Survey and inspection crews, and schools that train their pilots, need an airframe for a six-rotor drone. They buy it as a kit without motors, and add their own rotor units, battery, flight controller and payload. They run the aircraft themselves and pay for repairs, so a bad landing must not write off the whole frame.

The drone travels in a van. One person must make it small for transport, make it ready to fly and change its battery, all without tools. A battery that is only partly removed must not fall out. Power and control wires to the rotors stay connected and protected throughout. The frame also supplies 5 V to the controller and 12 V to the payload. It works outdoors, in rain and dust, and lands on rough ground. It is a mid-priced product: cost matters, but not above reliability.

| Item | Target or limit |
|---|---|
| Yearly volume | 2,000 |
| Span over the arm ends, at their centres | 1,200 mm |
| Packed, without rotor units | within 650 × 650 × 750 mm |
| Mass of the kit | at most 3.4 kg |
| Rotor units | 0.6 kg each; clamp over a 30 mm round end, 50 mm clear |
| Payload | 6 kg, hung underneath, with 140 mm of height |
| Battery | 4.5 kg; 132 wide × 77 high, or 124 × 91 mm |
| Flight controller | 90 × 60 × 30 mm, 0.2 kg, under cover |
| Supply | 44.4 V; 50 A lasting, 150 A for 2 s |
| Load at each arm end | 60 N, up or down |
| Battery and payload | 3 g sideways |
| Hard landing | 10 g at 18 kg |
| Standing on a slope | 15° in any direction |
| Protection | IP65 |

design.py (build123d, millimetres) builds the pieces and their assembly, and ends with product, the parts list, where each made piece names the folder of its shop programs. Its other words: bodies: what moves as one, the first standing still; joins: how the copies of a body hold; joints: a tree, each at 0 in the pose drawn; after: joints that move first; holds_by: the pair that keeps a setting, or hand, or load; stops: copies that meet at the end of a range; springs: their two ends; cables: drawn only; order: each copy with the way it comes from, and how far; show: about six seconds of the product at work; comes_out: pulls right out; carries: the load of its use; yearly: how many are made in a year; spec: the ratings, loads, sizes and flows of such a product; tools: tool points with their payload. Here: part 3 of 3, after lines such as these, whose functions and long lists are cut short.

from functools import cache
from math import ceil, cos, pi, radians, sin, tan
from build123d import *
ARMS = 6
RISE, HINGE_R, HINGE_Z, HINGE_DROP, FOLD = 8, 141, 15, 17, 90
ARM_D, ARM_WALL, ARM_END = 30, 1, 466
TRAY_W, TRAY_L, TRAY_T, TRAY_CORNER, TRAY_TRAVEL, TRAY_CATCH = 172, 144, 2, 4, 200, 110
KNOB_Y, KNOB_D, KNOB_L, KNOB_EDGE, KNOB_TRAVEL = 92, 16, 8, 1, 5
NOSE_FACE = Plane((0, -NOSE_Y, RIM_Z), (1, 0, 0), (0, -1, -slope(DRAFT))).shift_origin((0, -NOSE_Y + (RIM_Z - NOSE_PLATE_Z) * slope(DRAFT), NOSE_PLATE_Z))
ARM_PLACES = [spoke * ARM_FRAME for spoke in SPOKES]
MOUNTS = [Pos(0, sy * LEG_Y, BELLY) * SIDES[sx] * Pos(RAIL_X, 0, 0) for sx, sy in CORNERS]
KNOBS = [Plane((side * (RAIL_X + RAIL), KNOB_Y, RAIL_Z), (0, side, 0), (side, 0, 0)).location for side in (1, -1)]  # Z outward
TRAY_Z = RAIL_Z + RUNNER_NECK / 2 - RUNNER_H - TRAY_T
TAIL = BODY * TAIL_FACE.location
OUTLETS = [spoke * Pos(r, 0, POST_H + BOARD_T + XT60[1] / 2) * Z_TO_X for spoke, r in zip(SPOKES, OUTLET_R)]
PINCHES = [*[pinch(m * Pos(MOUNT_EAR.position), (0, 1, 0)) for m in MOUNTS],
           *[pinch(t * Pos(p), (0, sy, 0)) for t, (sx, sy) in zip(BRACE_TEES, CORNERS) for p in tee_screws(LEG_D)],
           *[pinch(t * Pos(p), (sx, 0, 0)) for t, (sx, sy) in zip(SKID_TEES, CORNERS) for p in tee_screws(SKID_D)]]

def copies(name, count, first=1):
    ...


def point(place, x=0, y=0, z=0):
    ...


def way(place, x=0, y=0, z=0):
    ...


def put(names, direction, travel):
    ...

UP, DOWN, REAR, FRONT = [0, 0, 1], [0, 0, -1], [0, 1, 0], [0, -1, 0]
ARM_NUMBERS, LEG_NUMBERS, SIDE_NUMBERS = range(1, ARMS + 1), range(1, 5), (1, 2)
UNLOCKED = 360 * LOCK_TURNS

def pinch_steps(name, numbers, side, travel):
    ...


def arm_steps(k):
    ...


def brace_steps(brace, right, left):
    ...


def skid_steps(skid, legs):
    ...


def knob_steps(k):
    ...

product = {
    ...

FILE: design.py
    "order": [
        {"put": ["Body-1"]},
        put(copies("Floor insert", 16), DOWN, 10), put(copies("Post insert", 4), UP, 10), put(copies("Port blank", 2), DOWN, 10), put("Vent membrane-1", UP, 60),
        put("Nose plate-1", way(NOSE_FACE.location, z=1), 10), put("Status window-1", way(TAIL, z=1), 10),
        {"put": ["Battery socket-1"], "path": [[0, -7, 0], [0, 0, 70]]}, put(copies("Battery socket screw", 2), UP, 60),
        {"put": ["Lamp board-1"], "path": [[0, -5, 0], [0, 0, 50]]}, put(copies("Lamp screw", 2), way(TAIL, z=-1), 10),
        {"group": "power board", "steps": [{"put": ["Power board-1"]}, put([*copies("Arm outlet", ARMS), "Lamp connector-1", "Controller converter-1", "Payload converter-1"], UP, 10)]},
        put("@power board", UP, 60), put("Payload socket-1", UP, 60), put(copies("Standoff", 4), UP, 30), put(copies("Damper", 4), UP, 15),
        *[{"group": f"mount {k}", "steps": [{"put": [f"Leg mount-{k}"]}, *pinch_steps("Pinch insert", [k], -1, 10)]} for k in LEG_NUMBERS],
        *[put(f"@mount {k}", DOWN, 20) for k in LEG_NUMBERS], put(copies("Mount screw", 16), DOWN, 20),
        *[{"group": f"rail {k}", "steps": [{"put": [f"Rail-{k}"]}, put(f"Stop pin-{k}", way(KNOBS[k - 1], z=1), 15)]} for k in SIDE_NUMBERS],
        *[put(f"@rail {k}", DOWN, 20) for k in SIDE_NUMBERS],
        *[put(f"Rail screw-{k}", way(MOUNTS[k - 1], x=1), 15) for k in LEG_NUMBERS],
        {"group": "tray", "steps": [{"put": ["Battery tray-1"]}, put(["Right runner-1", "Left runner-1"], UP, 10), put(copies("Runner screw", 6), DOWN, 10)]},
        put("@tray", REAR, TRAY_TRAVEL), *knob_steps(1), *knob_steps(2),
        *brace_steps(1, 1, 4), *brace_steps(2, 2, 3), *skid_steps(1, (1, 2)), *skid_steps(2, (3, 4)),
        *pinch_steps("Pinch screw", range(1, len(PINCHES) + 1), 1, 20),
        *[step for k in ARM_NUMBERS for step in arm_steps(k)],
        *[put(f"Arm plug-{k}", way(OUTLETS[k - 1], z=1), 10) for k in ARM_NUMBERS],
        put("Avionics plate-1", UP, 40), put(copies("Avionics screw", 4), UP, 15), put("Controller plug-1", UP, 15), put("Canopy gasket-1", UP, 30),
        put(copies("Canopy screw O-ring", 4), UP, 10),
        {"group": "canopy", "steps": [{"put": ["Canopy-1"]}, put(copies("Canopy insert", 4), DOWN, 25)]},
        put("@canopy", UP, 40), put(copies("Canopy screw", 4), DOWN, 80),
    ],
    "show": [
        {"move": {f"knob {k}.slide": KNOB_TRAVEL for k in SIDE_NUMBERS}, "seconds": 0.3}, {"move": {"tray": TRAY_CATCH}, "seconds": 0.7},
        {"move": {"tray": 0}, "seconds": 0.6}, {"move": {f"knob {k}.slide": 0 for k in SIDE_NUMBERS}, "seconds": 0.2},
        {"move": {f"lock {k}": UNLOCKED for k in ARM_NUMBERS}, "seconds": 0.8},
        {"move": {f"fold {k}": FOLD for k in ARM_NUMBERS}, "seconds": 1.6}, {"move": {f"fold {k}": 0 for k in ARM_NUMBERS}, "seconds": 1.4},
        {"move": {f"lock {k}": 0 for k in ARM_NUMBERS}, "seconds": 0.7},
    ],
    "tools": [{"on": "Battery tray-1", "at": [0, 0, TRAY_Z], "payload_kg": 6}],
    "carries": [{"on": ["Battery tray-1"], "newtons": 105}],  # a 4.5 kg battery and a 6 kg payload
    "spec": {"grams": 3100, "volts": 44.4, "ip": 65, "use": "outdoor",
             "loads": [
                 # twice a rotor's thrust in hover; a motor of 0.6 kg landing at 10 g
                 *[{"on": "Arm tube-1", "newtons": 60, "way": direction, "at": point(ARM_PLACES[0], x=ARM_END)} for direction in (UP, DOWN)],
                 # battery and payload at 3 g sideways
                 {"on": "Battery tray-1", "newtons": 315, "way": [1, 0, 0], "at": [0, 0, TRAY_Z]}]},
}
